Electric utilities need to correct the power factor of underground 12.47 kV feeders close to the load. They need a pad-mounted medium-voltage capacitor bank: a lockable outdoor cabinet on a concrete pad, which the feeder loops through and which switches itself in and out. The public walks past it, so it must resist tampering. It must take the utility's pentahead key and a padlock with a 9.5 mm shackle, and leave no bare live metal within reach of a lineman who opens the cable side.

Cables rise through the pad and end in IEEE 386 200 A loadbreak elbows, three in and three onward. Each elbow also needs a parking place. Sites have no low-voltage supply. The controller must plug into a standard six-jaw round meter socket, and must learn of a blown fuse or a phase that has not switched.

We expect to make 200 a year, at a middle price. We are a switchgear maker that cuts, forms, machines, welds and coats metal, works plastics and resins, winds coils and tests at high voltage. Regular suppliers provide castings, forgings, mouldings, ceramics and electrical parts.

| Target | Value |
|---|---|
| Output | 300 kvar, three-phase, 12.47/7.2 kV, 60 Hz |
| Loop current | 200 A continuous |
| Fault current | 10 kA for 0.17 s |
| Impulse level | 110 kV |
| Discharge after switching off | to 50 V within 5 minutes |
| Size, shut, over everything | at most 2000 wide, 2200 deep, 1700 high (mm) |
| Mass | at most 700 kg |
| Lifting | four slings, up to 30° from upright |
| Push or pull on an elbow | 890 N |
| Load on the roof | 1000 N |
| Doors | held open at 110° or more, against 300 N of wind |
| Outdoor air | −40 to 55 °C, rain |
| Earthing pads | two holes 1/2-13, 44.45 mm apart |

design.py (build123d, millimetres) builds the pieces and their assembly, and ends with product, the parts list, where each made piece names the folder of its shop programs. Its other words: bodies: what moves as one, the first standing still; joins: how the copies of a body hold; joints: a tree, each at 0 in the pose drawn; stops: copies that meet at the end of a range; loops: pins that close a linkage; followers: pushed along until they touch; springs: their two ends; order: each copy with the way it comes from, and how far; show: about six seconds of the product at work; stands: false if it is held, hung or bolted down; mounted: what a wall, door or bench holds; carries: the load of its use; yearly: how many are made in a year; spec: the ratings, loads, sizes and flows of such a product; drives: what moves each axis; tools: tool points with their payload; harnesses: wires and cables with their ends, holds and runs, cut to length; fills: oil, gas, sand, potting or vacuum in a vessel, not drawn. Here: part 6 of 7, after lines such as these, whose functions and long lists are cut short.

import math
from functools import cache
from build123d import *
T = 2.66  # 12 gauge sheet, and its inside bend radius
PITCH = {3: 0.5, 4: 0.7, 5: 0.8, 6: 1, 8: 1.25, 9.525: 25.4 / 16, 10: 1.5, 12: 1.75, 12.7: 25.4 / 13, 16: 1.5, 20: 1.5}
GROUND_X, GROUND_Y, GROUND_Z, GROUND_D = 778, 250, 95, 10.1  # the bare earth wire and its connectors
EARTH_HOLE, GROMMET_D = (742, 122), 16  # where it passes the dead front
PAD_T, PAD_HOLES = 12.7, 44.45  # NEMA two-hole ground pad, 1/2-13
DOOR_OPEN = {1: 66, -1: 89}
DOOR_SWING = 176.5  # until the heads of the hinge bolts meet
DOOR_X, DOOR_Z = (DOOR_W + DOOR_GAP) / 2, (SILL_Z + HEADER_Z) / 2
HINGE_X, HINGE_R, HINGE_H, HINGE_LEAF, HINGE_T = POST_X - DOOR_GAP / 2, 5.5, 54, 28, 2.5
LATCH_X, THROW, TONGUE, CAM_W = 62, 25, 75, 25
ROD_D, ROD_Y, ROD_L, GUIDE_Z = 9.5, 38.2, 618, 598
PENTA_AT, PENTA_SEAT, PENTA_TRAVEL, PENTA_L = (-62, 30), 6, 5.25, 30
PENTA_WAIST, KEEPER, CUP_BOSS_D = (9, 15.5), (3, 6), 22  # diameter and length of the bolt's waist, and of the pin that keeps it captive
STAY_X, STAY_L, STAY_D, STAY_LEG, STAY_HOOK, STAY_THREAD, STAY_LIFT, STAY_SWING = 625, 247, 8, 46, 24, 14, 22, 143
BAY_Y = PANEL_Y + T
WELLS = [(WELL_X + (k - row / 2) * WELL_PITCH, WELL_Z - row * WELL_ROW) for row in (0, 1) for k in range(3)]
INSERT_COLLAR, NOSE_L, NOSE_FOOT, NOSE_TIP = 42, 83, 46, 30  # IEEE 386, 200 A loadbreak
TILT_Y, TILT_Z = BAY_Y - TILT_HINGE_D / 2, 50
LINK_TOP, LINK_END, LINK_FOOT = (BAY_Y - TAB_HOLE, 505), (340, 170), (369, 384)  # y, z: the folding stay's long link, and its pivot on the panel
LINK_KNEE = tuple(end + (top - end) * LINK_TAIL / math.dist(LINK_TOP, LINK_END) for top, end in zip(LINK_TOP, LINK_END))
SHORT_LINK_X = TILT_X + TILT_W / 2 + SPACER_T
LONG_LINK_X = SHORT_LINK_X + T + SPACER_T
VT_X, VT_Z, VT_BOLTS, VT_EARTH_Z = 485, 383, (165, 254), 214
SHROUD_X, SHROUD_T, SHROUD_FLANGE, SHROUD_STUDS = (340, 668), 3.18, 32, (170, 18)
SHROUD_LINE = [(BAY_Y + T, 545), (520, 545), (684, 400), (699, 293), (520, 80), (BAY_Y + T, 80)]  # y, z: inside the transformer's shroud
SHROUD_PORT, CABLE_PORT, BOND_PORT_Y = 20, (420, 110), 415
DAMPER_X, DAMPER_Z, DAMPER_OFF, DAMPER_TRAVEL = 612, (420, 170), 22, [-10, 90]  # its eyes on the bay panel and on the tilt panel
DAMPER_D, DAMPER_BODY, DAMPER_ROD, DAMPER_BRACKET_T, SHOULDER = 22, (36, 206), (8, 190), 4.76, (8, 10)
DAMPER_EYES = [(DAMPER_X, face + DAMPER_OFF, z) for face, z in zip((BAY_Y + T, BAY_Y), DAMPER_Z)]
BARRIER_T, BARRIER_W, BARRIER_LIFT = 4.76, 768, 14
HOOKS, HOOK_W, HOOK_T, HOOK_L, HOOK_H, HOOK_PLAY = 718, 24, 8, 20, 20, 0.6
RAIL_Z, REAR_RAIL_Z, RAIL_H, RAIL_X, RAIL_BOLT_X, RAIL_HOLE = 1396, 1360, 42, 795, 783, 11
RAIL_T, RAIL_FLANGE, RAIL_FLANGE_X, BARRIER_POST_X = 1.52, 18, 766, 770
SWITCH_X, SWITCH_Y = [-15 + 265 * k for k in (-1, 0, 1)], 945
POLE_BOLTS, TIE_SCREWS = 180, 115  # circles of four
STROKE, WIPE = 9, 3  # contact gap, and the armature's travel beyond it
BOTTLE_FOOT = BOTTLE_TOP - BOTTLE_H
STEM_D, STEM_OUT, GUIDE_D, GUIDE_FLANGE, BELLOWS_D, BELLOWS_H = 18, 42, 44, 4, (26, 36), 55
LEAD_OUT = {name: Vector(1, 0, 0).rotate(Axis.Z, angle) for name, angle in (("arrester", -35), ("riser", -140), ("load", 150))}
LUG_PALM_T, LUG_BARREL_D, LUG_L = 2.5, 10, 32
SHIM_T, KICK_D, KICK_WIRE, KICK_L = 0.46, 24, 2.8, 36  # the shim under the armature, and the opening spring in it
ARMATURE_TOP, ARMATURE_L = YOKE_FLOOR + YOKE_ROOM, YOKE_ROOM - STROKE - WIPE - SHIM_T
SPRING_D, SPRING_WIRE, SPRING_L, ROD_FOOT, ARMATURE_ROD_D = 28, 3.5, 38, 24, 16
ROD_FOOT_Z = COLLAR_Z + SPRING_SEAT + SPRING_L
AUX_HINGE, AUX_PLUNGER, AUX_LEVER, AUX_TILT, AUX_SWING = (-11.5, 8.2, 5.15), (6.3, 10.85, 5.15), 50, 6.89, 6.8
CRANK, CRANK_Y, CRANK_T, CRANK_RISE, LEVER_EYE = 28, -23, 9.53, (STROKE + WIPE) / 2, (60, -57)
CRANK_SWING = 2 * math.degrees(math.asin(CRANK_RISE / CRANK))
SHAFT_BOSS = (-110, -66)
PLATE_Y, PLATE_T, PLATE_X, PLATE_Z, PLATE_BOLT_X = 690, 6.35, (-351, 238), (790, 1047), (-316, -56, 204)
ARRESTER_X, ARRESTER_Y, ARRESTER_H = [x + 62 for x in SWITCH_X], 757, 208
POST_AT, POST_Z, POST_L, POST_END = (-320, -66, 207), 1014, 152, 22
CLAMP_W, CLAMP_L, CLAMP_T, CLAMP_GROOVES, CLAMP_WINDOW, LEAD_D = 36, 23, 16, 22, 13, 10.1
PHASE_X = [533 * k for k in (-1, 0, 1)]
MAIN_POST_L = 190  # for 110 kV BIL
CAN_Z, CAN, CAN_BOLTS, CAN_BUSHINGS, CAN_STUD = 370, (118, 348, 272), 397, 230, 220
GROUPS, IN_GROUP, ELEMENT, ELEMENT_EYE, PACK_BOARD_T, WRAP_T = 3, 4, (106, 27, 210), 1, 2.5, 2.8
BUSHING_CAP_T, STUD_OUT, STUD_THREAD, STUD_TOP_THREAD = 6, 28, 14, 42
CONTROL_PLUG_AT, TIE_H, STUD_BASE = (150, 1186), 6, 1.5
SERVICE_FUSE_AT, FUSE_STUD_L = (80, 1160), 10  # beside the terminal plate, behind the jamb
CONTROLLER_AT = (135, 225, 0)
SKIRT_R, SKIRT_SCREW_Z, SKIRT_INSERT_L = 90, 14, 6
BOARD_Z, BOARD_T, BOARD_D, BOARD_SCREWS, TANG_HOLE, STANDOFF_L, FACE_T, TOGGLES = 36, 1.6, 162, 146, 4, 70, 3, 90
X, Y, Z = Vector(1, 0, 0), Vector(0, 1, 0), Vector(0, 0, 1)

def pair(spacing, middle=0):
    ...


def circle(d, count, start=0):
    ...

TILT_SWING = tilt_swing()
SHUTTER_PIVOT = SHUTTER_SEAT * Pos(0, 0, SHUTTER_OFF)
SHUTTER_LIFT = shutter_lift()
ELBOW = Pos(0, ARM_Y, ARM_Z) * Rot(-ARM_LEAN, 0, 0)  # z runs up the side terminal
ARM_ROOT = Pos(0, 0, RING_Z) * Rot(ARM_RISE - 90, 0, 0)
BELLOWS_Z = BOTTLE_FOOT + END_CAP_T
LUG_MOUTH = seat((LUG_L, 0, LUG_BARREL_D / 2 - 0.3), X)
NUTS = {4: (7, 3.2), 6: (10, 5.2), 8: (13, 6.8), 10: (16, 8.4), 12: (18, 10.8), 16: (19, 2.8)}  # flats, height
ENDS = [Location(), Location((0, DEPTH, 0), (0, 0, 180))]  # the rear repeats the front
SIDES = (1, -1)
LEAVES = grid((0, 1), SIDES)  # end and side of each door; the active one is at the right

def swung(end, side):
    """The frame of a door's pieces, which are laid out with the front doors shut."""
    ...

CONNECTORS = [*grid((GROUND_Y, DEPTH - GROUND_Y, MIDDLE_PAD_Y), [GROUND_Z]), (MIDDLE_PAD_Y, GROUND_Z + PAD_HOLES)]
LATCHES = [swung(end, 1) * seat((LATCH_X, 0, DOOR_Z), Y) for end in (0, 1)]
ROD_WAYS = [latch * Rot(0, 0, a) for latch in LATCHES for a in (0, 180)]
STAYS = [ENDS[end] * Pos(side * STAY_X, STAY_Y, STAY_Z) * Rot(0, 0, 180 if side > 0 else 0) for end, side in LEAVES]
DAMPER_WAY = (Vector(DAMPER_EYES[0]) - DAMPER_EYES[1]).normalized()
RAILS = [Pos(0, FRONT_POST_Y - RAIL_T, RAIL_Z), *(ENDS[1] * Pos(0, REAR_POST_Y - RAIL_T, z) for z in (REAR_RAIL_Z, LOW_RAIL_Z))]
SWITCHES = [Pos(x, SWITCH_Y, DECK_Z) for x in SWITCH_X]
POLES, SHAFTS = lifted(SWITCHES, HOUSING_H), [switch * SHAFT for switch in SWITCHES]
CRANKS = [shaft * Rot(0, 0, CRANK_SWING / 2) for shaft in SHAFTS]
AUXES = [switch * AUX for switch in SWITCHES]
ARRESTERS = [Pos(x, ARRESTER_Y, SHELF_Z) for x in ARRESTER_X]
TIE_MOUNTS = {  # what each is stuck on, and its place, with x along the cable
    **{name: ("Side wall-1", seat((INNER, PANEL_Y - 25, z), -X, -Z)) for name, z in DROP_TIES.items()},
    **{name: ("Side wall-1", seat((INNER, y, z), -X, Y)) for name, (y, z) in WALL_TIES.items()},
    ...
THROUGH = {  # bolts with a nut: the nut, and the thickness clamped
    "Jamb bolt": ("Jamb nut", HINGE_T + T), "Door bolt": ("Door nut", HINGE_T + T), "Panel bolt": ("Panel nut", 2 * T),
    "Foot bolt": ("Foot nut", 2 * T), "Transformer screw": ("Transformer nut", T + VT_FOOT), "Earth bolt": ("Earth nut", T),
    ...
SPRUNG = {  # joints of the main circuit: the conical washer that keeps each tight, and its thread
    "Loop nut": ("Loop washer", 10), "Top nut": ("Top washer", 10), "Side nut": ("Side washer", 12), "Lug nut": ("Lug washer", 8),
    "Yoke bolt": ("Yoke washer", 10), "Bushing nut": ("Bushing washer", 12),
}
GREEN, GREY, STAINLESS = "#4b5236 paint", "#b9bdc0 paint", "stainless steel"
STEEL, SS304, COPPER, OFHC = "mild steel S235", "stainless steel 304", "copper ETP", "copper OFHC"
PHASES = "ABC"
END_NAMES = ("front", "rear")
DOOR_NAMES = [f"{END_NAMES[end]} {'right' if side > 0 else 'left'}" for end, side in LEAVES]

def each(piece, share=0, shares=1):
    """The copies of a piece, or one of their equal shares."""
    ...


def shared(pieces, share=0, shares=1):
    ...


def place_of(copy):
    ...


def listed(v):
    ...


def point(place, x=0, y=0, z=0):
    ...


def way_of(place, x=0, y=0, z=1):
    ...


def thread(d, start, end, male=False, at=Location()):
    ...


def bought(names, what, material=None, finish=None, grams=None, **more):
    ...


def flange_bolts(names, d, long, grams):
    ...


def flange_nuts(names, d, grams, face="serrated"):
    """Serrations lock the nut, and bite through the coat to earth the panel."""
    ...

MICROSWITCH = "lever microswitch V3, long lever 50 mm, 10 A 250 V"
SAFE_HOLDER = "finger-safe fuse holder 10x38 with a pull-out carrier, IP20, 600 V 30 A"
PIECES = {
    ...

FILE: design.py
    **bought(["Main fuse"], "current-limiting capacitor fuse 8.3 kV 26 A, HV fuse 292", "glass-epoxy tube, sand and silver", "#5a3324 plastic", 1600),
    **bought(["Transformer fuse"], "current-limiting transformer fuse 8.3 kV 1 A, HV fuse 192", "glass-epoxy tube, sand and silver", "#2c2622 plastic", 1000),
    **bought(["Discharge resistor"], "thick-film high-voltage resistor 9.1 Mohm 15 W 30 kV, lugs for M6", "ceramic Al2O3", "#2f5f4a plastic", 36),
    **bought(["Neutral sensor"], "bar-mounted current sensor 50 A to 1.5 V, 720 V, with its clamp", "PBT-GF30 V0", "black plastic", 200),
    **bought(["Ring contact"], "canted coil contact spring for a stem of 18, silver plated, 400 A", "beryllium copper", "silver", 2, flexible=True),
    **bought(["Bridge rectifier"], "bridge rectifier GBPC2506, 600 V 25 A, tabs 6.3", "epoxy and aluminium", "black plastic", 15),
    **bought(["Auxiliary switch"], MICROSWITCH, "pbt", "black plastic", 6.1),
    **bought(["Auxiliary lever"], MICROSWITCH, SS304, STAINLESS, 1),
    **bought(["Switch receptacle"], "five-pin circular receptacle 250 V 13 A, M20", "aluminium", "#55583c paint", 40, threads=[thread(20, 0, -11.5, True)]),
    **bought(["Terminal block"], "barrier terminal block with cover, 12 ways, 600 V 30 A", "bakelite", "black plastic", 380),
    **bought(["Control plug"], "six-way nylon connector on an adhesive base, 600 V 15 A", "PA6", "white plastic", 20),
    **bought(["Tie mount"], "adhesive cable tie mount 25 x 25", "PA6", "black plastic", 2),
    **bought(["Meter socket"], "round meter socket, six jaws, 600 V 100 A", "aluminium A380", "#c2beba paint", 620),

    **bought(["Jamb bolt", "Door bolt"], "carriage bolt M6 x 16, DIN 603, stainless A2", SS304, STAINLESS, 6, threads=[thread(6, -4, -16, True)]),
    **flange_bolts(["Panel bolt", "Foot bolt", "Rail bolt", "Leaf bolt"], 6, 16, 7),
    **flange_bolts(["Tilt screw"], 6, 12, 6),
    **flange_bolts(["Barrier bolt"], 6, 20, 8),
    **flange_bolts(["Blade bolt"], 8, 16, 14),
    **flange_bolts(["Plate bolt", "Lug bolt", "Switch bolt"], 8, 20, 16),
    **flange_bolts(["Pole bolt"], 8, 25, 18),
    **flange_bolts(["Secondary bolt"], 10, 16, 25),
    **flange_bolts(["Deck bolt", "Shelf bolt", "Standoff bolt", "Arrester bolt", "Stand bolt", "Clip bolt", "Beam bolt",
                    "Lower post bolt", "Yoke bolt", "Rack bolt", "Capacitor bolt", "Earth bolt"], 10, 20, 27),
    **flange_bolts(["Mount bolt", "Upper post bolt", "Arm bolt"], 10, 25, 30),
    **bought(["Clamp bolt"], "ISO4017 M10x35", finish=STAINLESS),
    **bought(["Clamp washer", "Spindle washer", "Lever washer"], "ISO7089 M10", finish=STAINLESS),
    **bought(["Clamp spring washer"], "split lock washer M10, DIN 127, stainless A2", SS304, STAINLESS, 3),
    **bought(["Lug washer"], "conical spring washer M8, DIN 6796, stainless", SS304, STAINLESS, 3),
    **bought(["Loop washer", "Top washer", "Yoke washer"], "disc spring DIN 2093 23 x 10.2 x 1.25, stainless, flat at 3 kN", SS304, STAINLESS, 3.3),
    **bought(["Side washer", "Bushing washer"], "disc spring DIN 2093 28 x 12.2 x 1.5, stainless, flat at 4 kN", SS304, STAINLESS, 5.9),
    **flange_bolts(["Lifting bolt"], 12, 30, 50),
    **flange_nuts(["Jamb nut", "Door nut", "Panel nut", "Foot nut", "Rail nut", "Wall nut", "Leaf nut", "Barrier nut", "Damper nut"], 6, 3),
    **flange_nuts(["Shroud nut"], 6, 3, "plain"),
    **flange_nuts(["Plate nut"], 8, 7),
    **flange_nuts(["Lug nut", "Transformer nut"], 8, 7, "plain"),
    **flange_nuts(["Deck nut", "Stand nut", "Clip nut", "Beam nut", "Mount nut", "Rack nut", "Earth nut"], 10, 13),
    **bought(["Weld nut"], "hexagon weld nut with flange M10, unplated", STEEL, GREEN, 12, threads=[thread(10, 0, 10)]),
    **bought(["Panel stud"], "heavy-head self-clinching stud M8 x 25, stainless", SS304, STAINLESS, 10, threads=[thread(8, 0, 25 - T, True)]),
    **bought(["Wall stud"], "weld stud M6 x 12 on a round base 32, unplated", STEEL, GREEN, 12, threads=[thread(6, 1, 12, True)]),
    **bought(["Stud nut"], "ISO4032 M8", finish=STAINLESS),
    **bought(["Loop nut", "Top nut"], "ISO4032 M10", finish="brass"),
    **bought(["Side seat nut", "Side nut", "Bushing nut"], "ISO4032 M12", finish="brass"),
    **bought(["Bushing seat nut"], "ISO4035 M12", finish="brass"),
    **bought(["Rod lock nut"], "ISO4035 M10", finish=STAINLESS),
    **bought(["Stay nut"], "ISO7040 M8", finish=STAINLESS),
    **bought(["Spindle nut", "Lever nut"], "ISO7040 M10", finish=STAINLESS),
    **bought(["Pentahead bolt"], "captive pentahead security bolt M12 x 30, waisted", "phosphor bronze", "bronze", 48,
             threads=[thread(12, -PENTA_WAIST[1], -PENTA_L, True)]),
    **bought(["Keeper pin"], "ISO2338 3x6", finish=STAINLESS),
    **bought(["Transformer screw"], "ISO7380 M8x30", finish=STAINLESS),
    **bought(["Lid screw", "Strap screw"], "ISO7380 M6x12", finish=STAINLESS),
    **bought(["Lid washer"], "bonded sealing washer M6, stainless and EPDM", SS304, STAINLESS, 0.8),
    **bought(["Block screw"], "ISO7380 M4x12", finish=STAINLESS),
    **bought(["Block washer"], "ISO7089 M4", finish=STAINLESS),
    **bought(["Lid insert"], "knurled press-in insert M6 x 10 for thermosets", "brass", "brass", 2.1, threads=[thread(6, 0, -10)]),
    **bought(["Board insert"], "knurled press-in insert M3 x 5 for thermosets", "brass", "brass", 0.3, threads=[thread(3, 0, -5)]),
    **bought(["Skirt insert"], "knurled press-in insert M4 x 6 for thermosets", "brass", "brass", 0.5, threads=[thread(4, 0, -SKIRT_INSERT_L)]),
    **bought(["Skirt screw"], "ISO7380 M4x10", finish=STAINLESS),
    **bought(["Face screw"], "ISO7380 M3x8", finish=STAINLESS),
    **bought(["Toggle switch"], "miniature changeover toggle switch, centre off, 125 V 5 A, bush M6 x 0.75", "pbt and brass", "nickel", 4,
             threads=[thread(6, -FACE_T, 5, True) | {"pitch": 0.75}]),
    **bought(["Toggle nut"], "panel nut M6 x 0.75", "brass", "nickel", 0.4, threads=[thread(6, 0, 1.6) | {"pitch": 0.75}]),
    **bought(["Board standoff"], "nylon hexagon standoff M3 x 70, male and female", "PA6", "white plastic", 2,
             threads=[thread(3, 0, -6, True), thread(3, STANDOFF_L, STANDOFF_L - 8)]),
    **bought(["Fuse block"], "one-pole fuse block 10x38 with sprung clips, 600 V 30 A", "PBT-GF30 V0", "black plastic", 28),
    **bought(["Fuse holder"], SAFE_HOLDER, "PBT-GF30 V0", "black plastic", 62),
    **bought(["Fuse carrier"], SAFE_HOLDER, "PBT-GF30 V0", "black plastic", 28),
    **bought(["Secondary fuse"], "time-delay fuse 10x38, 250 V 10 A", "fibre tube and brass", "#d8cfae plastic", 5),
    **bought(["Service fuse"], "time-delay fuse 10x38, 250 V 5 A", "fibre tube and brass", "#d8cfae plastic", 5),
    **bought(["Fuse holder stud"], "weld stud M4 x 14 on a round base 32, unplated", STEEL, GREEN, 11, threads=[thread(4, 1, FUSE_STUD_L, True)]),
    **bought(["Fuse block screw"], "ISO7380 M4x16", finish=STAINLESS),
    **bought(["Fuse block nut", "Fuse holder nut"], "ISO4032 M4", finish=STAINLESS),
    **bought(["Bay clinch nut"], "CLINCH M6"),
    # Both are pivots: shoulder rivets, which leave their eyes free to turn
    **bought(["Rod rivet"], "RIVET 6x9"),
    **bought(["Link rivet"], "RIVET 6x9.5"),
    **bought(["Link spacer"], "spacer sleeve 12 x 6.2 x 4", "PA6", "white plastic", 0.4),
    **bought(["Stop sleeve"], "spacer sleeve 12 x 6.2 x 7, stainless", SS304, STAINLESS, 4.6),
    **bought(["Stop rivet"], "RIVET 6x9.7"),
    **bought(["Crank pin"], "hardened dowel pin ISO 8734 8 m6 x 40", "bearing steel 100Cr6", "steel", 15.7),
    **bought(["Wipe pin"], "slotted spring pin ISO 13337 8 x 60, light duty", "spring steel", "blackened steel", 7.6),
    **bought(["Key pin"], "hardened dowel pin ISO 8734 8 m6 x 32", "bearing steel 100Cr6", "steel", 12.5),
    **bought(["Tie screw"], "ISO4762 M6x110"),
    **bought(["Armature screw"], "ISO4762 M8x100", finish=STAINLESS),
    **bought(["Base plug"], "blanking plug M16 x 1.5 with its O-ring", "brass", "nickel", 16, threads=[thread(16, 0, -5, True)]),
    **bought(["Rectifier screw"], "ISO4762 M5x16"),
    **bought(["Auxiliary screw"], "ISO7380 M3x14"),
    **bought(["Base screw"], "ISO10642 M6x20", finish=STAINLESS),
    **bought(["Housing seal"], "ORING 155x3"),
    **bought(["Lid seal"], "ORING 163x3"),
    **bought(["Shaft seal"], "ORING 13.5x1.5"),
    **bought(["Receptacle seal"], "bonded seal M20, 20.7 x 28 x 1.5, nitrile", "zinc steel", "zinc steel", 2.4),
    **bought(["Rod bush"], "wrapped composite bush 16 x 18 x 10", "mild steel strip with sintered bronze and PTFE lining", "tin", 4),
    **bought(["Lead bush"], "nylon shoulder bush 7 x 10 x 6", "PA6", "white plastic", 0.5),
    **bought(["Cable gland"], "GLAND M16", finish="nickel"),
    **bought(["Gland nut"], "gland locknut M16 x 1.5", "brass", "nickel", 2, threads=[thread(16, 0, NUTS[16][1])]),
}

DOORS = [f"{'Active' if side > 0 else 'Passive'} door-{end + 1}" for end, side in LEAVES]
TABS, INSERTS = each("Stay tab"), each("Threaded insert")
SILL_TABS, DOOR_TABS = TABS[:8], TABS[8:]
INSERTS_OF = {**{post: INSERTS[2 * k:2 * k + 2] for k, post in enumerate(each("Standoff post"))},
              **{post: INSERTS[10 + 3 * k:13 + 3 * k] for k, post in enumerate(each("Fuse post"))}, "Transformer body-1": INSERTS[28:]}
BONDED_TO = {**{sheet: each("Barrier hook", k, 6) for k, sheet in enumerate(each("Front barrier"))},
            **{sheet: each("Barrier hook", k + 2, 6) + each("Barrier hook", k + 4, 6) for k, sheet in enumerate(each("Rear barrier"))}}
BONDED_TO["Rear barrier-1"] += each("Barrier lap")
TIES = dict(zip(TIE_MOUNTS, each("Tie mount")))
WALL_FITTINGS = ["Cleat", "Deck bearer", "Panel post", "Front barrier post", "Rear barrier post", "Lifting pad"]
LATCH_FITTINGS = ["Latch boss", "Bolt cup", "Latch stop", "Rod guide"]
VT_INSIDE = shared(["Core half", "Secondary winding", "Winding barrier", "Primary winding", "Primary terminal", "Secondary lead", "Return lead"])
POLE_INSIDE = ["Bottle sleeve", "Bottle cap", "Fixed stem", "Top terminal", "Contact ring", "Side conductor", "Stem guide"]
BODIES, JOINS, JOINTS, STOPS, LOOPS, DRIVES, FOLLOWERS, SPRINGS = {"frame": ["Side wall-1"]}, [], [], [], [], [], [], []


def ties_on(panel):
    return [TIES[name] for name, (host, _) in TIE_MOUNTS.items() if host == panel]


def join(copies, to, how):
    JOINS.extend([copy, to, how] for copy in copies)


def joint(name, kind, on, copies, at, axis, travel=None, stops=(), **more):
    """A body of that name on its joint; stops are (value, copy, copy)."""
    BODIES[name] = copies
    JOINTS.append({"name": name, "type": kind, "on": on, "moves": name, "at": at, "axis": axis, **({"range": travel} if travel else {}), **more})
    STOPS.extend({"joint": name, "at": value, "between": between} for value, *between in stops)


# The shell is MIG welded and ground at its outer seams.
for k, wall in enumerate(each("Side wall")):
    join(shared(["Sill", "Header", "Roof"]) + shared(WALL_FITTINGS, k, 2), wall, "weld")
    join([f"Strike plate-{2 * k + 1}"], f"Header-{k + 1}", "weld")
    join([f"Strike plate-{2 * k + 2}", *SILL_TABS[4 * k:4 * k + 4]], f"Sill-{k + 1}", "weld")
    join(each("Door bumper", k, 2)[::2], f"Sill-{k + 1}", "glue")
    join(each("Door bumper", k, 2)[1::2], f"Header-{k + 1}", "glue")
join(shared(["Roof end", "Roof rib"]), "Roof-1", "weld")
join(shared(["Ground pad", "Wall stud", "Fuse holder stud"]), "Side wall-1", "weld")

for k, (end, side) in enumerate(LEAVES):
    door, name, shut = DOORS[k], DOOR_NAMES[k], 0 if end else -DOOR_OPEN[side]
    fittings = [DOOR_TABS[k], *shared(LATCH_FITTINGS if side > 0 else ["Astragal"], end, 2)]
    join(fittings, door, "weld")
    fittings += each("Keeper pin", end, 2) if side > 0 else []
    joint(f"{name} door", "hinge", "frame", [door, *fittings, *shared(["Hinge door leaf", "Door bolt", "Door nut"], k, 4)],
          point(ENDS[end], side * HINGE_X, -HINGE_R, DOOR_Z), [0, 0, side], [shut, shut + DOOR_SWING],
          [(shut, door, f"Door bumper-{2 * k + 1}"), (shut + DOOR_SWING, each("Door bolt", k, 4)[0], each("Jamb bolt", k, 4)[0])],
          holds_by="hand", **({"after": {"rear right door": 90}} if end and side < 0 else {}))
    # The stay's hook catches in a tab on the sill; it is lifted out and swung over to the tab on the open door.
    joint(f"{name} stay", "turn-slide", "frame", shared(["Door stay", "Stay nut"], k, 4), point(STAYS[k]), [0, 0, 1],
          {"slide": [0, STAY_LIFT], "turn": sorted([0, side * STAY_SWING])}, holds_by=[f"Door stay-{k + 1}", SILL_TABS[2 * k + 1]],
          after={f"{name} stay.slide": STAY_LIFT, **({"rear right door": 90} if end else {}), f"{name} door": shut + 124})
    STOPS.extend({"joint": f"{name} stay.slide", "at": at, "between": [f"{piece}-{k + 1}", SILL_TABS[2 * k]]}
                 for at, piece in ((0, "Door stay"), (STAY_LIFT, "Stay nut")))
BODIES["front right door"] += shared(["Document pocket", "Pocket tape"])
for stuck in (DOORS[0], "Document pocket-1"):
    join(each("Pocket tape"), stuck, "glue")

for k, name in enumerate(END_NAMES):
    n, latch, door = k + 1, LATCHES[k], f"{name} right door"
    join([f"Latch spindle-{n}", f"Handle bow-{n}"], f"Handle plate-{n}", "weld")
    joint(f"{name} handle", "hinge", door, shared(["Latch spindle", "Handle plate", "Handle bow", "Latch cam", "Spindle washer", "Spindle nut", "Rod rivet"], k, 2),
          point(latch), way_of(latch), [0, 90], [(a, f"Latch cam-{n}", f"Latch stop-{n}") for a in (0, 90)], holds_by="hand")
    joint(f"{name} pentahead bolt", "screw", door, [f"Pentahead bolt-{n}"], point(latch, *PENTA_AT), way_of(latch), [0, 360 * PENTA_TRAVEL / PITCH[12]],
          [(0, f"Pentahead bolt-{n}", f"Keeper pin-{n}"), (360 * PENTA_TRAVEL / PITCH[12], f"Pentahead bolt-{n}", f"Bolt cup-{n}")],
          pitch=PITCH[12], after={f"{name} handle": 90})
    join([f"Keeper pin-{n}"], f"Bolt cup-{n}", "press")
    for rod, way, which in zip(each("Latch rod", k, 2), ROD_WAYS[2 * k:], ("upper", "lower")):
        joint(f"{name} {which} rod", "hinge", f"{name} handle", [rod], point(way, THROW, 0, ROD_Y), way_of(latch))
        LOOPS.append({"between": [f"{name} {which} rod", door], "type": "slot", "at": point(way, 0, GUIDE_Z, ROD_Y), "axis": way_of(latch),
                      "along": way_of(place_of(rod), 0, 1, 0)})

join(shared(["Parking stand", "Panel rib"]), "Dead front panel-1", "weld")
join(each("Deck lug"), "Switch deck-1", "weld")
join(each("Panel stud"), "Dead front panel-1", "press")  # self-clinching: the sheet flows into a groove under the head
for n in range(1, 7):
    join([f"Bushing well-{n}"], f"Well stem-{n}", "overmould")
    join([f"Shipping cap-{n}"], f"Loadbreak insert-{n}", "press")
join([*shared(["Tilt hinge pin half", "Link tab", "Shroud stud"]), "Damper bracket-1"], "Bay panel-1", "weld")
join(each("Bay clinch nut"), "Bay panel-1", "press")  # self-clinching
join(shared(["Hole plug", "Grommet"]), "Bay panel-1", "snap")
join([*shared(["Tilt hinge socket half", "Tilt handle"]), "Damper bracket-2"], "Tilt panel-1", "weld")
join(shared(["Left shroud cheek", "Right shroud cheek", "Shutter lug"]), "Transformer shroud-1", "glue")  # solvent bonded
join(each("Dropper tape"), "Fuse dropper-1", "glue")  # it fuses as it is wound
for casting, inlays in [*INSERTS_OF.items(), ("Transformer body-1", VT_INSIDE)]:
    JOINS.extend([casting, inlay, "overmould"] for inlay in inlays)
for copy, winding, insert in zip(("Secondary lead-1", "Return lead-1", "Secondary lead-2"), ("Secondary", "Primary", "Secondary"), INSERTS_OF["Transformer body-1"]):
    join([f"{winding} winding-1", insert], copy, "solder")
join(["Primary winding-1"], "Primary terminal-1", "solder")
join(["Secondary fuse-1"], "Fuse block-1", "snap")
join(["Service fuse-1"], "Fuse carrier-1", "snap")
# A barrier hangs by its weight, and comes away once its hooks are lifted out of the rail's notches.
for name, (sheet, hooks) in zip(("front left", "front right", "rear left", "rear right"), BONDED_TO.items()):
    join(hooks, sheet, "glue")  # solvent bonded
    joint(f"{name} barrier", "slide", "frame", [sheet, *hooks], point(place_of(hooks[0])), [0, 0, 1], [0, HOOK_H - HOOK_T - RAIL_T],
          [(0, hooks[0], "Barrier rail-1" if "front" in name else "Barrier rail-2")], lifts_off=True)
join(each("Stand gusset"), "Fuse stand-1", "weld")
join(each("Weld nut"), "Capacitor rack-1", "weld")
join(["Neutral sensor-1"], "Neutral bar-1", "clamp")
join(each("Fuse clip")[:2], "Transformer fuse-1", "snap")
join(["Control plug-1"], "Terminal plate-1", "glue")
JOINS.extend([TIES[name], panel, "glue"] for name, (panel, _) in TIE_MOUNTS.items())
join(each("Lid insert"), "Controller face-1", "press")
join(shared(["Board insert", "Skirt insert"]), "Controller case-1", "press")
join(["Controller collar-1", "Controller gasket-1"], "Controller case-1", "glue")
join(each("Controller blade"), "Controller board-1", "solder")
# The controller travels loose in the cable compartment, and is plugged into its socket on site.
joint("controller", "slide", "frame",
      shared(["Controller case", "Controller lid", "Lid insert", "Lid screw", "Controller blade", "Controller board", "Board insert", "Board standoff",
              "Lid washer", "Controller collar", "Controller face", "Face screw", "Toggle switch", "Toggle nut", "Skirt insert", "Skirt screw",
              "Lid seal", "Controller gasket"]),
      list(CONTROLLER_AT), [0, 0, 1], [0, 140], loose=True)

UNSCREWED = {f"tilt screw {n}": 10 * 360 for n in (1, 2)}
for (name, turns), screw in zip(UNSCREWED.items(), each("Tilt screw")):
    joint(name, "screw", "frame", [screw], point(place_of(screw)), [0, -1, 0], [0, turns], pitch=PITCH[6], comes_out=True)
# The meter socket isn't fast to the panel: it hangs by its cable from the handle, and goes where that goes
joint("transformer panel", "hinge", "frame",
      [*shared(["Tilt panel", "Tilt handle", "Tilt hinge socket half", "Transformer body", "Secondary bolt", "Transformer screw",
                "Transformer nut", "Earth bolt", "Earth nut", "Meter socket", "Earthing link", "Secondary fuse", "Fuse block screw", "Primary blade",
                "Blade bolt", "Fuse block", "Fuse block nut"]),
       *shared(["Damper bracket", "Damper screw", "Damper nut"], 1, 2),
       *VT_INSIDE, *INSERTS_OF["Transformer body-1"], "Link spacer-2", "Link rivet-2", *ties_on("Tilt panel-1")],
      [VT_X, TILT_Y, TILT_Z], [1, 0, 0], [0, TILT_SWING], [(0, "Tilt panel-1", "Bay panel-1"), (TILT_SWING, "Short stay link-1", "Stop sleeve-1")],
      holds_by="hand", after=UNSCREWED)
joint("long link", "hinge", "frame", shared(["Long stay link", "Stop sleeve", "Stop rivet"]), [LONG_LINK_X, *LINK_TOP], [1, 0, 0])
joint("short link", "hinge", "transformer panel", ["Short stay link-1", "Link spacer-3", "Link rivet-3"], [SHORT_LINK_X, *LINK_FOOT], [1, 0, 0])
LOOPS.append({"between": ["long link", "short link"], "at": [LONG_LINK_X, *LINK_KNEE], "axis": [1, 0, 0]})
joint("damper", "hinge", "frame", each("Damper tube"), list(DAMPER_EYES[0]), [1, 0, 0])
joint("damper rod", "slide", "damper", each("Damper rod"), point(place_of("Damper tube-1"), z=DAMPER_BODY[1]), listed(-DAMPER_WAY), DAMPER_TRAVEL)
LOOPS.append({"between": ["damper rod", "transformer panel"], "at": list(DAMPER_EYES[1]), "axis": [1, 0, 0]})
joint("shutter", "hinge", "frame", each("Shutter"), point(SHUTTER_PIVOT), [1, 0, 0], [-SHUTTER_LIFT, 0], [(-SHUTTER_LIFT, "Shutter-1", "Transformer shroud-1")])
FOLLOWERS.append({"joint": "shutter", "between": ["Shutter-1", "Primary blade-1"], "toward": -1})

for k, phase in enumerate(PHASES):
    n = k + 1
    JOINS.extend([f"Switch pole-{n}", inlay, "overmould"] for inlay in shared(POLE_INSIDE, k, 3))
    join([f"Side conductor-{n}"], f"Contact ring-{n}", "solder")  # silver brazed by torch
    join([f"Lever crank-{n}"], f"Lever shaft-{n}", "weld")
    join([f"Crank pin-{n}"], f"Lever crank-{n}", "press")
    join(each("Shaft bush", k, 3), f"Switch housing-{n}", "press")
    join([f"Top guard-{n}", f"Side guard-{n}"], f"Switch pole-{n}", "press")
    join([f"Arrester guard-{n}"], f"Surge arrester-{n}", "press")
    JOINS.extend([f"{guard} tape-{n}", f"{guard} guard-{n}", "glue"] for guard in ("Top", "Side", "Arrester"))
    join(each("Lead bush", k, 3), f"Actuator yoke-{n}", "press")
    join(each("Fuse clip")[2 + k::3], f"Main fuse-{n}", "snap")
    ceramics, caps, tips = (each(piece, k, 3) for piece in ("Bottle ceramic", "Bottle cap", "Contact tip"))
    JOINS.extend([*copies, "braze"] for copies in (*zip(caps, ceramics), (tips[0], f"Moving stem-{n}")))
    join([*ceramics, f"Vapour shield-{n}"], f"Shield ring-{n}", "braze")
    join([caps[1], tips[1]], f"Fixed stem-{n}", "braze")
    join([f"Bellows-{n}"], caps[0], "braze")  # its other end is brazed under the moving stem's flange, which is of another body
    join(shared(["Rod bush", "Key pin"], k, 3), f"Upper pole plate-{n}", "press")
    join([f"Wipe pin-{n}"], f"Rod foot-{n}", "press")
    join([f"Armature shim-{n}"], f"Lower pole plate-{n}", "glue")
    for threaded, into in (("Armature screw", "Drive collar"), ("Drive rod", "Moving stem"), ("Tie screw", "Switch base")):
        join(each(threaded, k, 3), f"{into}-{n}", "glue")  # threadlocker, against the shock of each throw
    join(shared(["Flux ring", "Actuator yoke"], k, 3), f"Holding magnet-{n}", "glue")
    JOINS.extend([*copies, "glue"] for copies in zip(each("Actuator coil", k, 3), each("Coil bobbin", k, 3)))  # wound on and varnished
    armature, contact = f"armature {phase}", f"contact {phase}"
    joint(armature, "slide", "frame", shared(["Armature", "Armature rod", "Armature screw", "Drive collar", "Contact spring"], k, 3),
          point(SWITCHES[k], z=ARMATURE_TOP), [0, 0, -1], [0, STROKE + WIPE],
          [(0, f"Armature-{n}", f"Upper pole plate-{n}"), (STROKE + WIPE, f"Armature-{n}", f"Lower pole plate-{n}")])
    joint(contact, "slide", "frame", [*shared(["Moving stem", "Drive rod", "Rod foot", "Rod lock nut", "Wipe pin"], k, 3), tips[0]],
          point(POLES[k], z=BOTTLE_FOOT), [0, 0, -1], [0, STROKE], [(0, *tips)])
    joint(f"position switch {phase}", "hinge", "frame", [f"Auxiliary lever-{n}"], point(AUXES[k], *AUX_HINGE), way_of(AUXES[k], z=-1), [0, AUX_SWING])
    FOLLOWERS.extend([{"joint": contact, "between": [f"Wipe pin-{n}", f"Drive collar-{n}"], "toward": -1},
                      {"joint": f"position switch {phase}", "between": [f"Auxiliary lever-{n}", f"Wipe pin-{n}"], "toward": -1}])
    SPRINGS.extend([
        {"copy": f"Contact spring-{n}", "from": [armature, point(SWITCHES[k], z=ROD_FOOT_Z - SPRING_L)], "to": [contact, point(SWITCHES[k], z=ROD_FOOT_Z)]},
        {"copy": f"Opening spring-{n}", "from": [armature, point(SWITCHES[k], z=ARMATURE_TOP - KICK_L)], "to": ["frame", point(SWITCHES[k], z=ARMATURE_TOP)]},
        {"copy": f"Bellows-{n}", "from": ["frame", point(POLES[k], z=BELLOWS_Z)], "to": [contact, point(POLES[k], z=BELLOWS_Z + BELLOWS_H)]}])
    joint(f"lever {phase}", "hinge", "frame", shared(["Lever shaft", "Lever crank", "Crank pin", "Hand lever", "Lever washer", "Lever nut"], k, 3),
          point(SHAFTS[k], z=-sum(SHAFT_BOSS) / 2), [0, 1, 0], [0, CRANK_SWING])
    LOOPS.append({"between": [armature, f"lever {phase}"], "type": "slot", "at": point(CRANKS[k], CRANK, 0, 5), "axis": [0, 1, 0], "along": [1, 0, 0]})
    DRIVES.append({"joint": armature, "by": [f"Actuator coil-{2 * n}", f"Armature-{n}"], "rated": 360, "peak": 1870, "speed": 600, "brake": True})


def pack_of(k):
    """A capacitor's boards and elements as they are stacked."""
    elements, boards = each("Foil element", k, 3), each("Pack board", k, 3)
    return [copy for g in range(GROUPS) for copy in (boards[g], *elements[g * IN_GROUP:][:IN_GROUP])] + boards[-1:]


# The capacitor's case is TIG welded, and everything that passes through its cover is soldered tight.
for k, cover in enumerate(each("Case cover")):
    halves, pack = each("Case half", k, 3), pack_of(k)
    join(halves[:1], halves[1], "weld")
    join([f"Filler plug-{k + 1}", *each("Capacitor bushing", k, 3)], cover, "solder")
    JOINS.extend([*copies, "glue"] for copies in zip(pack, pack[1:]))  # pressed and taped into a block
    for m, half in enumerate(halves, 2 * k):
        tabs = each("Foil tab", m, 6)
        join([cover, *shared(["Case floor", "Case bracket"], k, 3)], half, "weld")
        join(shared(["Capacitor bushing", "Terminal stud"], m, 6), f"Bushing cap-{m + 1}", "solder")
        join(tabs[:-IN_GROUP], f"Series strap-{m + 1}", "stake")
        join(tabs[-IN_GROUP:], f"Terminal strap-{m + 1}", "stake")


def put(copies, way=None, travel=30):
    copies = [copies] if isinstance(copies, str) else copies
    return [{"put": copies, "from": listed(way), "travel": travel} if way else {"put": copies}]


def led(copies, *moves, **more):
    return [{**put(copies)[0], "path": [listed(move) for move in moves], **more}]


def fit(copies, travel=30, sense=1):
    """Each copy comes in along its own axis."""
    ways = {}
    for copy in [copies] if isinstance(copies, str) else copies:
        ways.setdefault(tuple(way_of(place_of(copy), z=sense)), []).append(copy)
    return [step for way, like in ways.items() for step in put(like, way, travel)]


def bolts(piece, share=0, shares=1, only=slice(None), travel=32):
    """Fasteners, with the conical washers and the nuts that belong to them."""
    steps = [step for name in (*SPRUNG.get(piece, ())[:1], piece) for step in fit(each(name, share, shares)[only], travel)]
    return steps + bolts(THROUGH[piece][0], share, shares, only, 20) if piece in THROUGH else steps


def wound(copies):
    return [{**put(copies)[0], "in_place": "wound"}]


def group(name, *parts):
    return [{"group": name, "steps": [step for part in parts for step in part]}]


def cast_post(post):
    return group(post, put(INSERTS_OF[post]), fit(post, MAIN_POST_L + 10)) + put(f"@{post}", way_of(place_of(post)))


def wall_steps(k):
    inward = -X * SIDES[k]
    earthing = put([*shared(["Ground pad", "Wall stud", "Fuse holder stud"]), *ties_on("Side wall-1")], inward)
    return group(f"wall {k + 1}", put(f"Side wall-{k + 1}"), put(shared(WALL_FITTINGS, k, 2), inward), [] if k else earthing)


def pole_steps(k):
    """The bottle is stacked upright for the furnace, then sleeved and cast in. The collar is set to a gauge from the pole's flange, and locked."""
    n = k + 1
    ceramics, caps, tips = (each(piece, k, 3) for piece in ("Bottle ceramic", "Bottle cap", "Contact tip"))
    stack = [f"Bellows-{n}", f"Moving stem-{n}", tips[0], ceramics[0], f"Shield ring-{n}", f"Vapour shield-{n}", ceramics[1], tips[1], f"Fixed stem-{n}", caps[1]]
    return [
        *group(f"bottle {n}", put(caps[0]), *(put(copy, Z, 120) for copy in stack)),
        *group(f"conductor {n}", put(f"Contact ring-{n}"), put(f"Side conductor-{n}", way_of(ARM_ROOT)), put(f"Ring contact-{n}", Z)),
        *group(f"pole {n}", put(f"@bottle {n}"), put(f"Bottle sleeve-{n}", Z, 170), put(f"Stem guide-{n}", -Z, 70), put(f"Top terminal-{n}", Z),
               put(f"@conductor {n}", -Z, 50), [{"put": [f"Switch pole-{n}"], "in_place": "poured"}], put(f"Housing seal-{2 * n}", -Z),
               fit(f"Side seat nut-{n}", 40, -1), put(f"Drive rod-{n}", -Z, 180),
               group(f"push rod {n}", put(f"Drive collar-{n}"), put(f"Contact spring-{n}", Z, 70), put(f"Rod foot-{n}", Z), fit(f"Wipe pin-{n}", 60),
                     fit(f"Rod lock nut-{n}")),
               put(f"@push rod {n}", -Z)),
    ]


def actuator_steps(k):
    n = k + 1
    coils = [step for m in (2 * n - 1, 2 * n) for step in group(f"coil {m}", put(f"Coil bobbin-{m}"), wound(f"Actuator coil-{m}"))]
    stack = [f"Housing seal-{2 * n - 1}", f"Lower pole plate-{n}", f"Actuator yoke-{n}", f"@coil {2 * n - 1}", f"Armature liner-{n}", f"Flux ring-{n}",
             f"Holding magnet-{n}", f"@coil {2 * n}", *shared(["Armature shim", "Armature", "Armature rod", "Opening spring"], k, 3), f"@pole plate {n}"]
    return [
        *coils,
        *group(f"pole plate {n}", put(f"Upper pole plate-{n}"), put(shared(["Rod bush", "Key pin"], k, 3), Z)),
        *group(f"actuator {n}", put(f"Switch base-{n}"), *(put(copy, Z, 90) for copy in stack), fit(each("Lead bush", k, 3)),
               group(f"position switch {n}", put(f"Auxiliary bracket-{n}"), put(shared(["Auxiliary switch", "Auxiliary lever"], k, 3), -X),
                     fit(each("Auxiliary screw", k, 3))),
               put(f"@position switch {n}", X, 50), fit(each("Tie screw", k, 3), 115), fit(each("Bridge rectifier", k, 3)), fit(each("Rectifier screw", k, 3))),
    ]


def switch_steps(k):
    """The crank is drawn back in its empty boss while the pole comes straight down; its collar is then screwed to the armature from below.
    Before the base is plugged, a depth gauge on that screw's head reads stroke and wipe."""
    n = k + 1
    drawn_back = dict.fromkeys(shared(["Lever shaft", "Lever crank", "Crank pin", "Shaft seal"], k, 3), [0, -28, 0])
    return [
        *pole_steps(k), *actuator_steps(k),
        *group(f"crank {n}", put(f"Lever shaft-{n}"), put(f"Lever crank-{n}", Y), put(f"Crank pin-{n}", Y), fit(f"Shaft seal-{n}", 35)),
        *group(f"switch {n}", put(f"Switch housing-{n}"), led(f"@crank {n}", Y * 69, X * 20, Z * 150), fit(f"Receptacle seal-{n}"),
               fit(f"Switch receptacle-{n}"), put(f"@actuator {n}", -Z, 220), fit(each("Base screw", k, 3)), led(f"@pole {n}", Z * 170, aside=drawn_back),
               *(led(bolt, Z * 26, (x, y, 0)) for bolt, (x, y) in zip(each("Pole bolt", k, 3), circle(POLE_BOLTS, 4, 45))),
               fit(f"Armature screw-{n}", 160), fit(f"Base plug-{n}"), fit(f"Shaft bush-{n}", 70),
               *(fit(f"{piece}-{n}") for piece in ("Hand lever", "Lever washer", "Lever nut"))),
        *put(f"@switch {n}", Z),
    ]


def capacitor_steps(k):
    """Each element is wound round its tabs. The pack is stacked, pressed to a gauge, connected and wrapped, and slides into the case with
    1.7 and 2.7 to spare on each side, which it takes up as it swells in the oil. The cover comes down over its studs."""
    n, ends, elements = k + 1, (2 * k + 1, 2 * k + 2), each("Foil element", k, 3)
    pack = [f"@{copy}" if copy in elements else copy for copy in pack_of(k)]
    tabs = zip(each("Foil tab", 2 * k, 6), each("Foil tab", 2 * k + 1, 6)[::-1])
    return [
        *(step for element, two in zip(elements, tabs) for step in group(element, put(list(two)), wound(element))),
        *group(f"terminals {n}", put(f"Discharge resistor-{n}"), *(fit(each(piece, k, 3)) for piece in ("Terminal strap", "Terminal stud", "Strap screw"))),
        *group(f"pack {n}", put(pack[0]), *(put(copy, Z) for copy in pack[1:]), fit(each("Series strap", k, 3)), put(f"@terminals {n}", Y),
               put(f"Pack wrap-{n}", -Y, 340)),
        *group(f"cover {n}", put(f"Case cover-{n}"), fit(each("Capacitor bushing", k, 3))),
        *group(f"capacitor {n}", put(f"Case half-{ends[0]}"), put(f"Case half-{ends[1]}", X), put(f"Case floor-{n}", -Y),
               *(put(f"Case bracket-{m}", Z * side) for m, side in zip(ends, SIDES)), fit(f"Floor pad-{n}", CAN[2]), put(f"@pack {n}", Y, CAN[2]),
               fit(f"Cover pad-{n}", CAN[2]), put(f"@cover {n}", Y, CAN[2]), fit(each("Bushing cap", k, 3), STUD_TOP_THREAD),
               fit(each("Bushing seat nut", k, 3)), fit(f"Filler plug-{n}")),
        *put(f"@capacitor {n}", Y, 720),
    ]


def well_steps(n):
    return group(f"well {n}", put(f"Well stem-{n}"), put(f"Bushing well-{n}", -Y, 200)) + put(f"@well {n}", -Y, 220)


def rail_steps(k, out, rise):
    """A rail is longer than the opening is wide, so it goes in aslant."""
    turn = {"at": [RAIL_BOLT_X, 0, RAILS[k].position.Z + rise * RAIL_H / 2], "axis": [0, 1, 0], "angle": 24 * rise}
    return led(f"Barrier rail-{k + 1}", out * (20 if k else 45), (-70, 0, 90 * rise), out * 450, turn=turn) + [
        step for piece, way in (("Rail bolt", out), ("Rail nut", -out)) for copy in each(piece, k, 3)
        for step in led(copy, way * 22, (-place_of(copy).position.X / 8, 0, 90 * rise))]


def barrier_steps(sheet, out, *moves):
    """It is lifted, drawn clear of its rail, and moved a little towards the middle of the opening."""
    return group(sheet, put(sheet), put(BONDED_TO[sheet], -out)) + led(
        f"@{sheet}", Z * BARRIER_LIFT, out * (HOOK_L + BARRIER_T + 2), (-place_of(sheet).position.X / 4, 0, 0), *moves, out * 200)


def rod_steps(rod):
    """It is pushed into its guide, and then laid down on the cam."""
    place = place_of(rod)
    turn = {"at": point(place, 0, GUIDE_Z), "axis": way_of(place, 1, 0, 0), "angle": -0.6}
    return led(rod, way_of(place, 0, -22.5, 0.2), way_of(place, z=40), turn=turn)


def door_steps(k):
    end, side = LEAVES[k]
    n, inward = end + 1, Vector(way_of(swung(end, side), 0, 1, 0))
    latch = [
        *put(f"Latch boss-{n}", -inward, 40), *put(shared(["Bolt cup", "Latch stop", "Rod guide"], end, 2), inward),
        *put(f"Pentahead bolt-{n}", -inward, 55), *fit(f"Keeper pin-{n}"),
        *group(f"handle {n}", put(f"Latch spindle-{n}"), put(f"Handle plate-{n}", -inward), put(f"Handle bow-{n}", -inward)),
        *put(f"@handle {n}", -inward, 60), *(step for piece in ("Latch cam", "Spindle washer", "Spindle nut") for step in put(f"{piece}-{n}", inward)),
        *(step for rod in each("Latch rod", end, 2) for step in rod_steps(rod)),
        *fit(each("Rod rivet", end, 2)), *([] if end else put(each("Pocket tape"), inward) + put("Document pocket-1", inward)),
    ]
    return [
        *group(f"door {k + 1}", put(DOORS[k]), put(DOOR_TABS[k], inward), latch if side > 0 else put(f"Astragal-{n}", inward),
               *(put(list(hinge), -inward) for hinge in zip(each("Hinge door leaf", k, 4), each("Hinge frame leaf", k, 4))), bolts("Door bolt", k, 4)),
        *put(f"@door {k + 1}", Y if end else -Y, 80), *bolts("Jamb bolt", k, 4),
    ]


ORDER = [
    *wall_steps(0), *put("@wall 1"), *put(shared(["Sill", "Header"]), -X, 60), *wall_steps(1), *put("@wall 2", -X, 150),
    *fit(each("Strike plate")), *put(SILL_TABS, Z),
    *group("roof", put("Roof-1"), put("Roof end-1", X), put("Roof end-2", -X), put(each("Roof rib"), -Z, 80)), *put("@roof", Z, 100),
    *put(each("Lifting plate", 0, 2), X), *put(each("Lifting plate", 1, 2), -X), *bolts("Lifting bolt"), *fit(each("Ground connector"), 90),

    *group("deck", put("Switch deck-1"), put(each("Deck lug"), -Y), *map(switch_steps, range(3)), bolts("Switch bolt"), fit(ties_on("Switch deck-1")),
           put("Arrester shelf-1", -Y), bolts("Shelf bolt"), put(each("Surge arrester"), Z), bolts("Arrester bolt"),
           group("riser posts", put("Post plate-1"), *map(cast_post, each("Standoff post")[:3]), bolts("Standoff bolt", only=slice(3)),
                 *(fit(each(piece)) for piece in ("Groove clamp", "Clamp washer", "Clamp spring washer")), fit(each("Clamp bolt"), 40)),
           put("@riser posts", -Y), bolts("Plate bolt"),
           group("fuse stand", put("Fuse stand-1"), put("Stand gusset-1", Y)), put("@fuse stand", Z), bolts("Stand bolt"),
           *map(cast_post, each("Standoff post")[3:]), bolts("Standoff bolt", only=slice(3, 5)),
           group("dropper", put("Fuse dropper-1"), wound("Dropper tape-1")), put("@dropper", -Y), fit(each("Fuse arm")),
           fit("Fuse tab-1"), bolts("Arm bolt"), fit(each("Fuse clip")[:2]), bolts("Clip bolt"), bolts("Lug bolt", only=slice(1)),
           fit("Contact leaf-1"), bolts("Leaf bolt")),
    *led("@deck", Z * 105, Y * 305, -Z * 105, Y * 1000), *bolts("Deck bolt"),  # on forks from the rear, and down onto its bearers

    *group("rack", put("Capacitor rack-1"), fit(each("Weld nut")), *map(cast_post, each("Fuse post")[3:]), bolts("Lower post bolt")),
    *put("@rack", Y, 450), *bolts("Rack bolt"),
    *group("beam", put("Fuse beam-1"), fit(each("Fuse mount")), bolts("Mount bolt"), *map(cast_post, each("Fuse post")[:3]), bolts("Upper post bolt")),
    *put("@beam", Y, 450), *bolts("Beam bolt"),
    *(step for k in range(3) for step in capacitor_steps(k)), *bolts("Capacitor bolt"), *put("Neutral bar-1", Y, 40), *fit("Neutral sensor-1", 85),
    *fit(each("Fuse yoke")), *fit(each("Fuse clip")[2:]), *bolts("Yoke bolt"), *bolts("Lug bolt", only=slice(1, 8)),
    *bolts("Bushing nut"), *put(each("Terminal lug", 0, 2), Z), *put(each("Terminal lug", 1, 2), Z), *bolts("Top nut"), *bolts("Side nut"),
    *fit(each("Arrester guard"), 45), *put(each("Main fuse"), Y, 80), *put("Transformer fuse-1", X, 80),

    *group("transformer", put("Secondary winding-1"), put(each("Secondary lead"), -Z), put("Core half-1", -Z, 110), put("Primary winding-1", Z, 110),
           put("Return lead-1", -Z, 80), fit("Primary terminal-1"), put("Winding barrier-1", Z, 110), put("Core half-2", Z, 110),
           fit(INSERTS_OF["Transformer body-1"]), put("Transformer body-1", Y, 330), fit("Earthing link-1"), fit(each("Secondary bolt")),
           put("Primary blade-1", Y), fit("Blade bolt-1")),
    *group("shroud", put("Transformer shroud-1"), put("Left shroud cheek-1", -X), put("Right shroud cheek-1", X), put("Shutter lug-1", Y),
           put("Shutter-1", X), put("Shutter lug-2", X)),
    *group("bay", put("Bay panel-1"), fit(each("Bay clinch nut")), put(shared(["Tilt panel", "Link tab"]), -Y), put("Tilt handle-1", -Y),
           *(put([f"Tilt hinge pin half-{n}", f"Tilt hinge socket half-{n}"], -Y) for n in (1, 2)),
           put(shared(["Damper bracket", "Shroud stud"]), Y), fit(each("Tilt screw")),
           put(each("Link spacer")[:2], -Y), put(["Long stay link-1", "Short stay link-1"], -Y), put("Link spacer-3", -Y),
           fit(each("Link rivet")), fit("Stop sleeve-1"), fit("Stop rivet-1"), put("@transformer", Y), bolts("Transformer screw"), bolts("Earth bolt"),
           fit(ties_on("Tilt panel-1") + ties_on("Bay panel-1")), fit("Fuse block-1"), bolts("Fuse block screw"), put("Secondary fuse-1", Y),
           put(["Damper tube-1", "Damper rod-1"], Y), bolts("Damper screw", travel=22),
           led("@shroud", Y * 420, turn={"at": [VT_X, BAY_Y + T, SHROUD_LINE[-1][1] - SHROUD_FLANGE], "axis": [1, 0, 0], "angle": -25}), fit(each("Shroud nut")),
           put("Foot angle-1", Y), bolts("Foot bolt"), fit([*shared(["Hole plug", "Grommet"]), "Cable gland-1"]), fit("Gland nut-1")),
    *led("@bay", -Y * 45, (-60, 0, 0), -Y * 200, Z * 140, -Y * 800),
    *group("dead front", put("Dead front panel-1"), put(each("Parking stand"), -Y), put(shared(["Panel stud", "Panel rib"]), Y), fit(each("Well gasket")),
           *map(well_steps, range(1, 7)), fit(each("Well clamp")), fit(each("Stud nut")), fit(each("Loop bar")), bolts("Loop nut"),
           fit(each("Loadbreak insert"), 70), fit(each("Shipping cap"), NOSE_L + 10),
           put(each("Phase barrier"), Y, 250), bolts("Barrier bolt", only=slice(9), travel=22)),
    *led("@dead front", -Y * 40, (20, 0, 140), -Y * 900), *bolts("Panel bolt"), *bolts("Barrier bolt", only=slice(9, 15), travel=22),
    *led(each("Top guard"), Z * 60, -Y * 110, -Z * 60), *led(each("Side guard"), way_of(ELBOW, z=82), Y * 110, -Z * 90),
    *wound(shared(["Arrester tape", "Top tape", "Side tape"])),

    *group("terminals", put("Terminal plate-1"), fit(["Terminal block-1", "Control plug-1"]), fit(each("Block washer")), fit(each("Block screw")),
           fit(each("Cable gland")[1:]), fit(each("Gland nut")[1:])),
    *put("@terminals", -X, 100), *fit(each("Wall nut"), 100), *fit("Fuse holder-1", 100), *fit(each("Fuse holder nut"), 100),
    *group("service fuse", put("Fuse carrier-1"), put("Service fuse-1", X)), *put("@service fuse", -X, 100),
    *put("Meter socket-1", -Y, 400),
    *rail_steps(0, -Y, -1), *rail_steps(1, Y, -1), *rail_steps(2, Y, 1),
    *(step for sheet in each("Front barrier") for step in barrier_steps(sheet, -Y, -Y * 60, (0, -180, -80))),
    *(step for sheet in each("Rear barrier") for step in barrier_steps(sheet, Y, -Z * 44)),
    *fit(each("Door bumper")), *put(each("Door stay", 0, 2), Z, 45), *put(each("Door stay", 1, 2), Z, 45), *fit(each("Stay nut"), 14),
    *(step for k in (3, 2, 1, 0) for step in door_steps(k)),
    *group("controller", put("Controller case-1"), fit(shared(["Board insert", "Skirt insert", "Controller collar"])), fit(each("Skirt screw")),
           fit("Controller board-1", 110), fit(each("Board standoff"), 100), put(each("Controller blade"), -Z, 45),
           group("face", put("Controller face-1"), fit(each("Lid insert")), fit(each("Toggle switch"), sense=-1), fit(each("Toggle nut"))),
           put("@face", Z, 45), fit(each("Face screw")), group("lid", put("Controller lid-1"), put("Lid seal-1", -Z)), put("@lid", Z),
           fit(each("Lid washer")), fit(each("Lid screw")), put("Controller gasket-1", -Z)),
    *led("@controller", Z * 140, -Y * 400),
]

# Supplies
#   12.47/7.2 kV from the loop, 13.9 A a phase: well, riser, switch, load lead, fuse, capacitor lead, capacitor, neutral bar, earth wire.
#     Each arrester hangs on its switch's line terminal; the transformer is tapped off phase C through its fuse, dropper, contact leaf and blade.
#   120 V from the transformer, 500 VA: secondary fuse, control cable, terminal block, service fuse, socket cable, controller. The secondary fuse
#     guards only the cable: any fault beyond the block blows the service fuse, in front of the dead front. The controller's OPEN and CLOSE
#     pulses (14.4 A for 0.2 s) go back the same way to the three switch receptacles, and through a bridge rectifier to each coil.
#     The position switches, on pins 4 and 5, lie in series from N to SHUT: a lamp between L and SHUT of the test plug shows all three shut.
#   1.5 V from the neutral sensor: control cable, terminal block, socket cable, controller.
HARNESSES = []
LEAD = "AWG2"  # 34 mm2: 10 kA for 0.17 s take it from 55 to 155 C. Covered wire, which the air round it insulates for 7.2 kV
PHASE_AMPS, PRIMARY_AMPS = 13.9, 0.07
EARTH_WIRE = "AWG2 bare"  # 34 mm2: 10 kA for 0.17 s warm it by 100 K
COIL_AMPS = 1  # rms, of a pulse every ten seconds
CLAMP_Y = PLATE_Y - POST_L - CLAMP_T / 2
DRESSED = {"dressed": True}
RISER_CROWN, ARRESTER_CROWN, LEAD_HOOK = Vector(0, 800, 1260), Vector(48, 850, 1268), 60  # x from the switch
CONTROL_NETS = {"L": "orange", "N": "white", "OPEN": "orange", "CLOSE": "orange"}
SENSOR_NETS = {"MID": "blue", "SENSOR": "brown"}
SOCKET_NETS = {**SENSOR_NETS, "PE": "green", **CONTROL_NETS}
JUMPED = ["N", "OPEN", "CLOSE"]


def end_at(copy, by, at, out, **more):
    return {"on": copy, "by": by, "at": listed(at), "out": listed(Vector(out).normalized()), **more}


def ring(copy, d, out, stud=None):
    """A ring lug under a bolt's head, or under a nut on its stud."""
    return end_at(stud or copy, f"ring M{d}", point(place_of(copy)), out, row=way_of(place_of(copy)))


def lead(name, net, size, amps, start, way, finish, laid=None, **more):
    """A single wire; the way lists free lengths, holds and points, and laid says how it is covered or bent."""
    via = ["from", *(listed(p) if isinstance(p, tuple) else p for p in way), "to"]
    HARNESSES.append({"name": name, "ends": {"from": start, "to": finish}, "wires": [[net, "from.1", "to.1", size, amps]],
                      "runs": [{"via": via, **laid} if laid else via], **more})


def groove(k, side):
    return {"clamp": {"by": f"Groove clamp-{k + 1}", "at": [POST_AT[k] + side * CLAMP_GROOVES / 2, CLAMP_Y, POST_Z], "along": [0, 0, 1]}}


def top_lug(n, **more):
    mouth = place_of(f"Terminal lug-{n}") * LUG_MOUTH
    return end_at(f"Top terminal-{(n - 1) % 3 + 1}", "ring M10", point(mouth), way_of(mouth), drawn=f"Terminal lug-{n}", row=[0, 0, 1], **more)


def arch(foot, crown, lug):
    """A lead is bent by hand to a quarter ellipse, and hooks round into that lug."""
    rise, angles = crown - Vector(foot), [math.radians(a) for a in range(0, 91, 10)]
    bow = [listed(Vector(foot) + (rise.X * math.sin(a) ** 2, rise.Y * (1 - math.cos(a)), rise.Z * math.sin(a))) for a in angles]
    return [*bow, point(place_of(f"Terminal lug-{lug}"), LEAD_HOOK, 0, LUG_BARREL_D / 2)]


for k, (phase, x, post, well) in enumerate(zip(PHASES, SWITCH_X, POST_AT, WELLS)):
    n, lug = k + 1, place_of(f"Lug bolt-{k + 2}").position
    HARNESSES.append({
        "name": f"Riser {phase}", "after": "@dead front", "holds": groove(k, -1), "wires": [[phase, "well.1", "switch.1", f"{LEAD} black", PHASE_AMPS]],
        "ends": {"well": ring(f"Loop washer-{n}", 10, ((90, 50, -20)[k], 0, 260), f"Well stem-{n}"), "switch": top_lug(n + 3)},
        "runs": [["well", (458, 452, 448)[k], [post - 16, CLAMP_Y, 920], "clamp"],
                 {"via": ["clamp", 553, *arch((post - CLAMP_GROOVES / 2, CLAMP_Y, POST_Z + CLAMP_L), RISER_CROWN + X * x, n + 3), "switch"], **DRESSED}]})
    lead(f"Arrester lead {phase}", phase, "AWG2 white", 0, end_at(f"Surge arrester-{n}", "lead", point(ARRESTERS[k], z=ARRESTER_H + 36), Z),
         [329, *arch(point(ARRESTERS[k], z=ARRESTER_H + 105), ARRESTER_CROWN + X * x, n)], top_lug(n, fitted_in_place=True), DRESSED, after="Main fuse-1")
    lead(f"Load lead {phase}", f"{phase} switched", f"{LEAD} black", PHASE_AMPS, ring(f"Side washer-{n}", 12, way_of(ELBOW, *LEAD_OUT["load"]), f"Side conductor-{n}"),
         [(570, 550, 645)[k], (x - 56, 1195, 1238), ((x - 62 + lug.X) / 2, 1350, 1230), (lug.X, lug.Y - 25, 1150)],
         ring(f"Lug washer-{k + 2}", 8, Z, f"Lug bolt-{k + 2}"), after="Main fuse-1")
    lead(f"Capacitor lead {phase}", f"{phase} fused", f"{LEAD} black", PHASE_AMPS, ring(f"Lug washer-{k + 5}", 8, -Z, f"Lug bolt-{k + 5}"), [215],
         ring(f"Bushing washer-{n}", 12, (lug.X - PHASE_X[k], 0, 80), f"Terminal stud-{2 * k + 1}"), after="Main fuse-1")
lead("Transformer tap", "C", f"{LEAD} black", PRIMARY_AMPS, ring("Loop washer-3", 10, (1, 0, 2), "Well stem-3"),
     [480, (240, 570, 740), (262, 545, 860), "clamp", 425, (245, 540, 1085), (320, 570, 1108), (450, 615, 1035)], ring("Lug washer-1", 8, -X, "Lug bolt-1"),
     holds=groove(2, 1), after="@dead front")


def tie(name, beside=0):
    place = place_of(TIES[name])
    return {"tie": TIES[name], "at": point(place, 0, beside, TIE_H + 6), "along": way_of(place, 1, 0, 0)}


def connector(n):
    return {"by": f"Ground connector-{n}", "at": [GROUND_X, *CONNECTORS[n - 1]], "along": [0, 1, 0]}


# Earthing: the bare wire joins the three ground pads and goes on to the neutral. A second one is clamped on the middle pad, and runs from the
# dead front to the switch deck and on to the feet of the arresters. Each door and the tilting panel has a bond.
HARNESSES.append({
    "name": "Earth wire", "after": "@dead front",
    "ends": {"front": end_at("Ground connector-1", "screw", (GROUND_X, GROUND_Y + 11, GROUND_Z - 1.5), Y), "neutral": ring("Lug bolt-8", 8, (1, 0, -1))},
    "holds": {"middle": connector(3), "wall": tie("earth"), "rear": connector(2)},
    "runs": [{"via": ["front", 443, *([EARTH_HOLE[0], y, EARTH_HOLE[1]] for y in pair(50, BAY_Y)), "middle", 421, "wall", 419, "rear",
                      241, [770, 1600, 105], [720, 1610, 185], "neutral"], **DRESSED}],
    "wires": [["PE", "front.1", "neutral.1", EARTH_WIRE]]})
lead("Deck earth", "PE", EARTH_WIRE, PRIMARY_AMPS, ring("Foot nut-3", 6, (2, 0, 1)),
     [86, "foot", 345, (755, 470, 75), (GROUND_X, 620, GROUND_Z + PAD_HOLES), "pad", 450, (GROUND_X, 760, 180), (734, 790, 400)], ring("Deck bolt-3", 10, -Z),
     holds={"foot": tie("foot"), "pad": connector(4)}, after="@bay")
lead("Arrester earth C", "PE", EARTH_WIRE, 0, ring("Arrester bolt-3", 10, X), [640, (362, 765, 785), (375, 785, 620), (450, 792, 540)],
     ring("Deck bolt-3", 10, -X), after="Deck nut-3")
for n, phase in enumerate(PHASES[:2], 1):
    lead(f"Arrester earth {phase}", "PE", EARTH_WIRE, 0, ring(f"Arrester bolt-{n}", 10, X), [240], ring(f"Arrester bolt-{n + 1}", 10, -X), after="Arrester bolt-3")

lead("Primary earth", "PE", "AWG10 green", PRIMARY_AMPS, ring("Secondary bolt-2", 10, -Y), [100], ring("Earth bolt-1", 10, X), after="@bay")
lead("Panel bond", "PE", "AWG10 flex green", PRIMARY_AMPS, ring("Earth bolt-1", 10, -Z), [235, (VT_X - 5, 440, 135), (VT_X, BOND_PORT_Y, SHROUD_LINE[-1][1])],
     ring("Foot nut-2", 6, Z), after="@bay")
for k, (end, side) in enumerate(LEAVES):
    jamb, door = each("Jamb nut", k, 4)[0], each("Door nut", k, 4)[0]
    z, leaf = place_of(jamb).position.Z, swung(end, side)
    loop = [point(ENDS[end], side * 796, 22, z + 22), point(ENDS[end], side * 775, 50, z + 12), point(ENDS[end], side * 730, 40, z),
            point(leaf, side * 728, 14, z)]
    lead(f"{DOOR_NAMES[k].capitalize()} door bond", "PE", "AWG10 flex grey", 0, ring(jamb, 6, Z), [235, *loop], ring(door, 6, way_of(leaf, -side, 0, 0)))
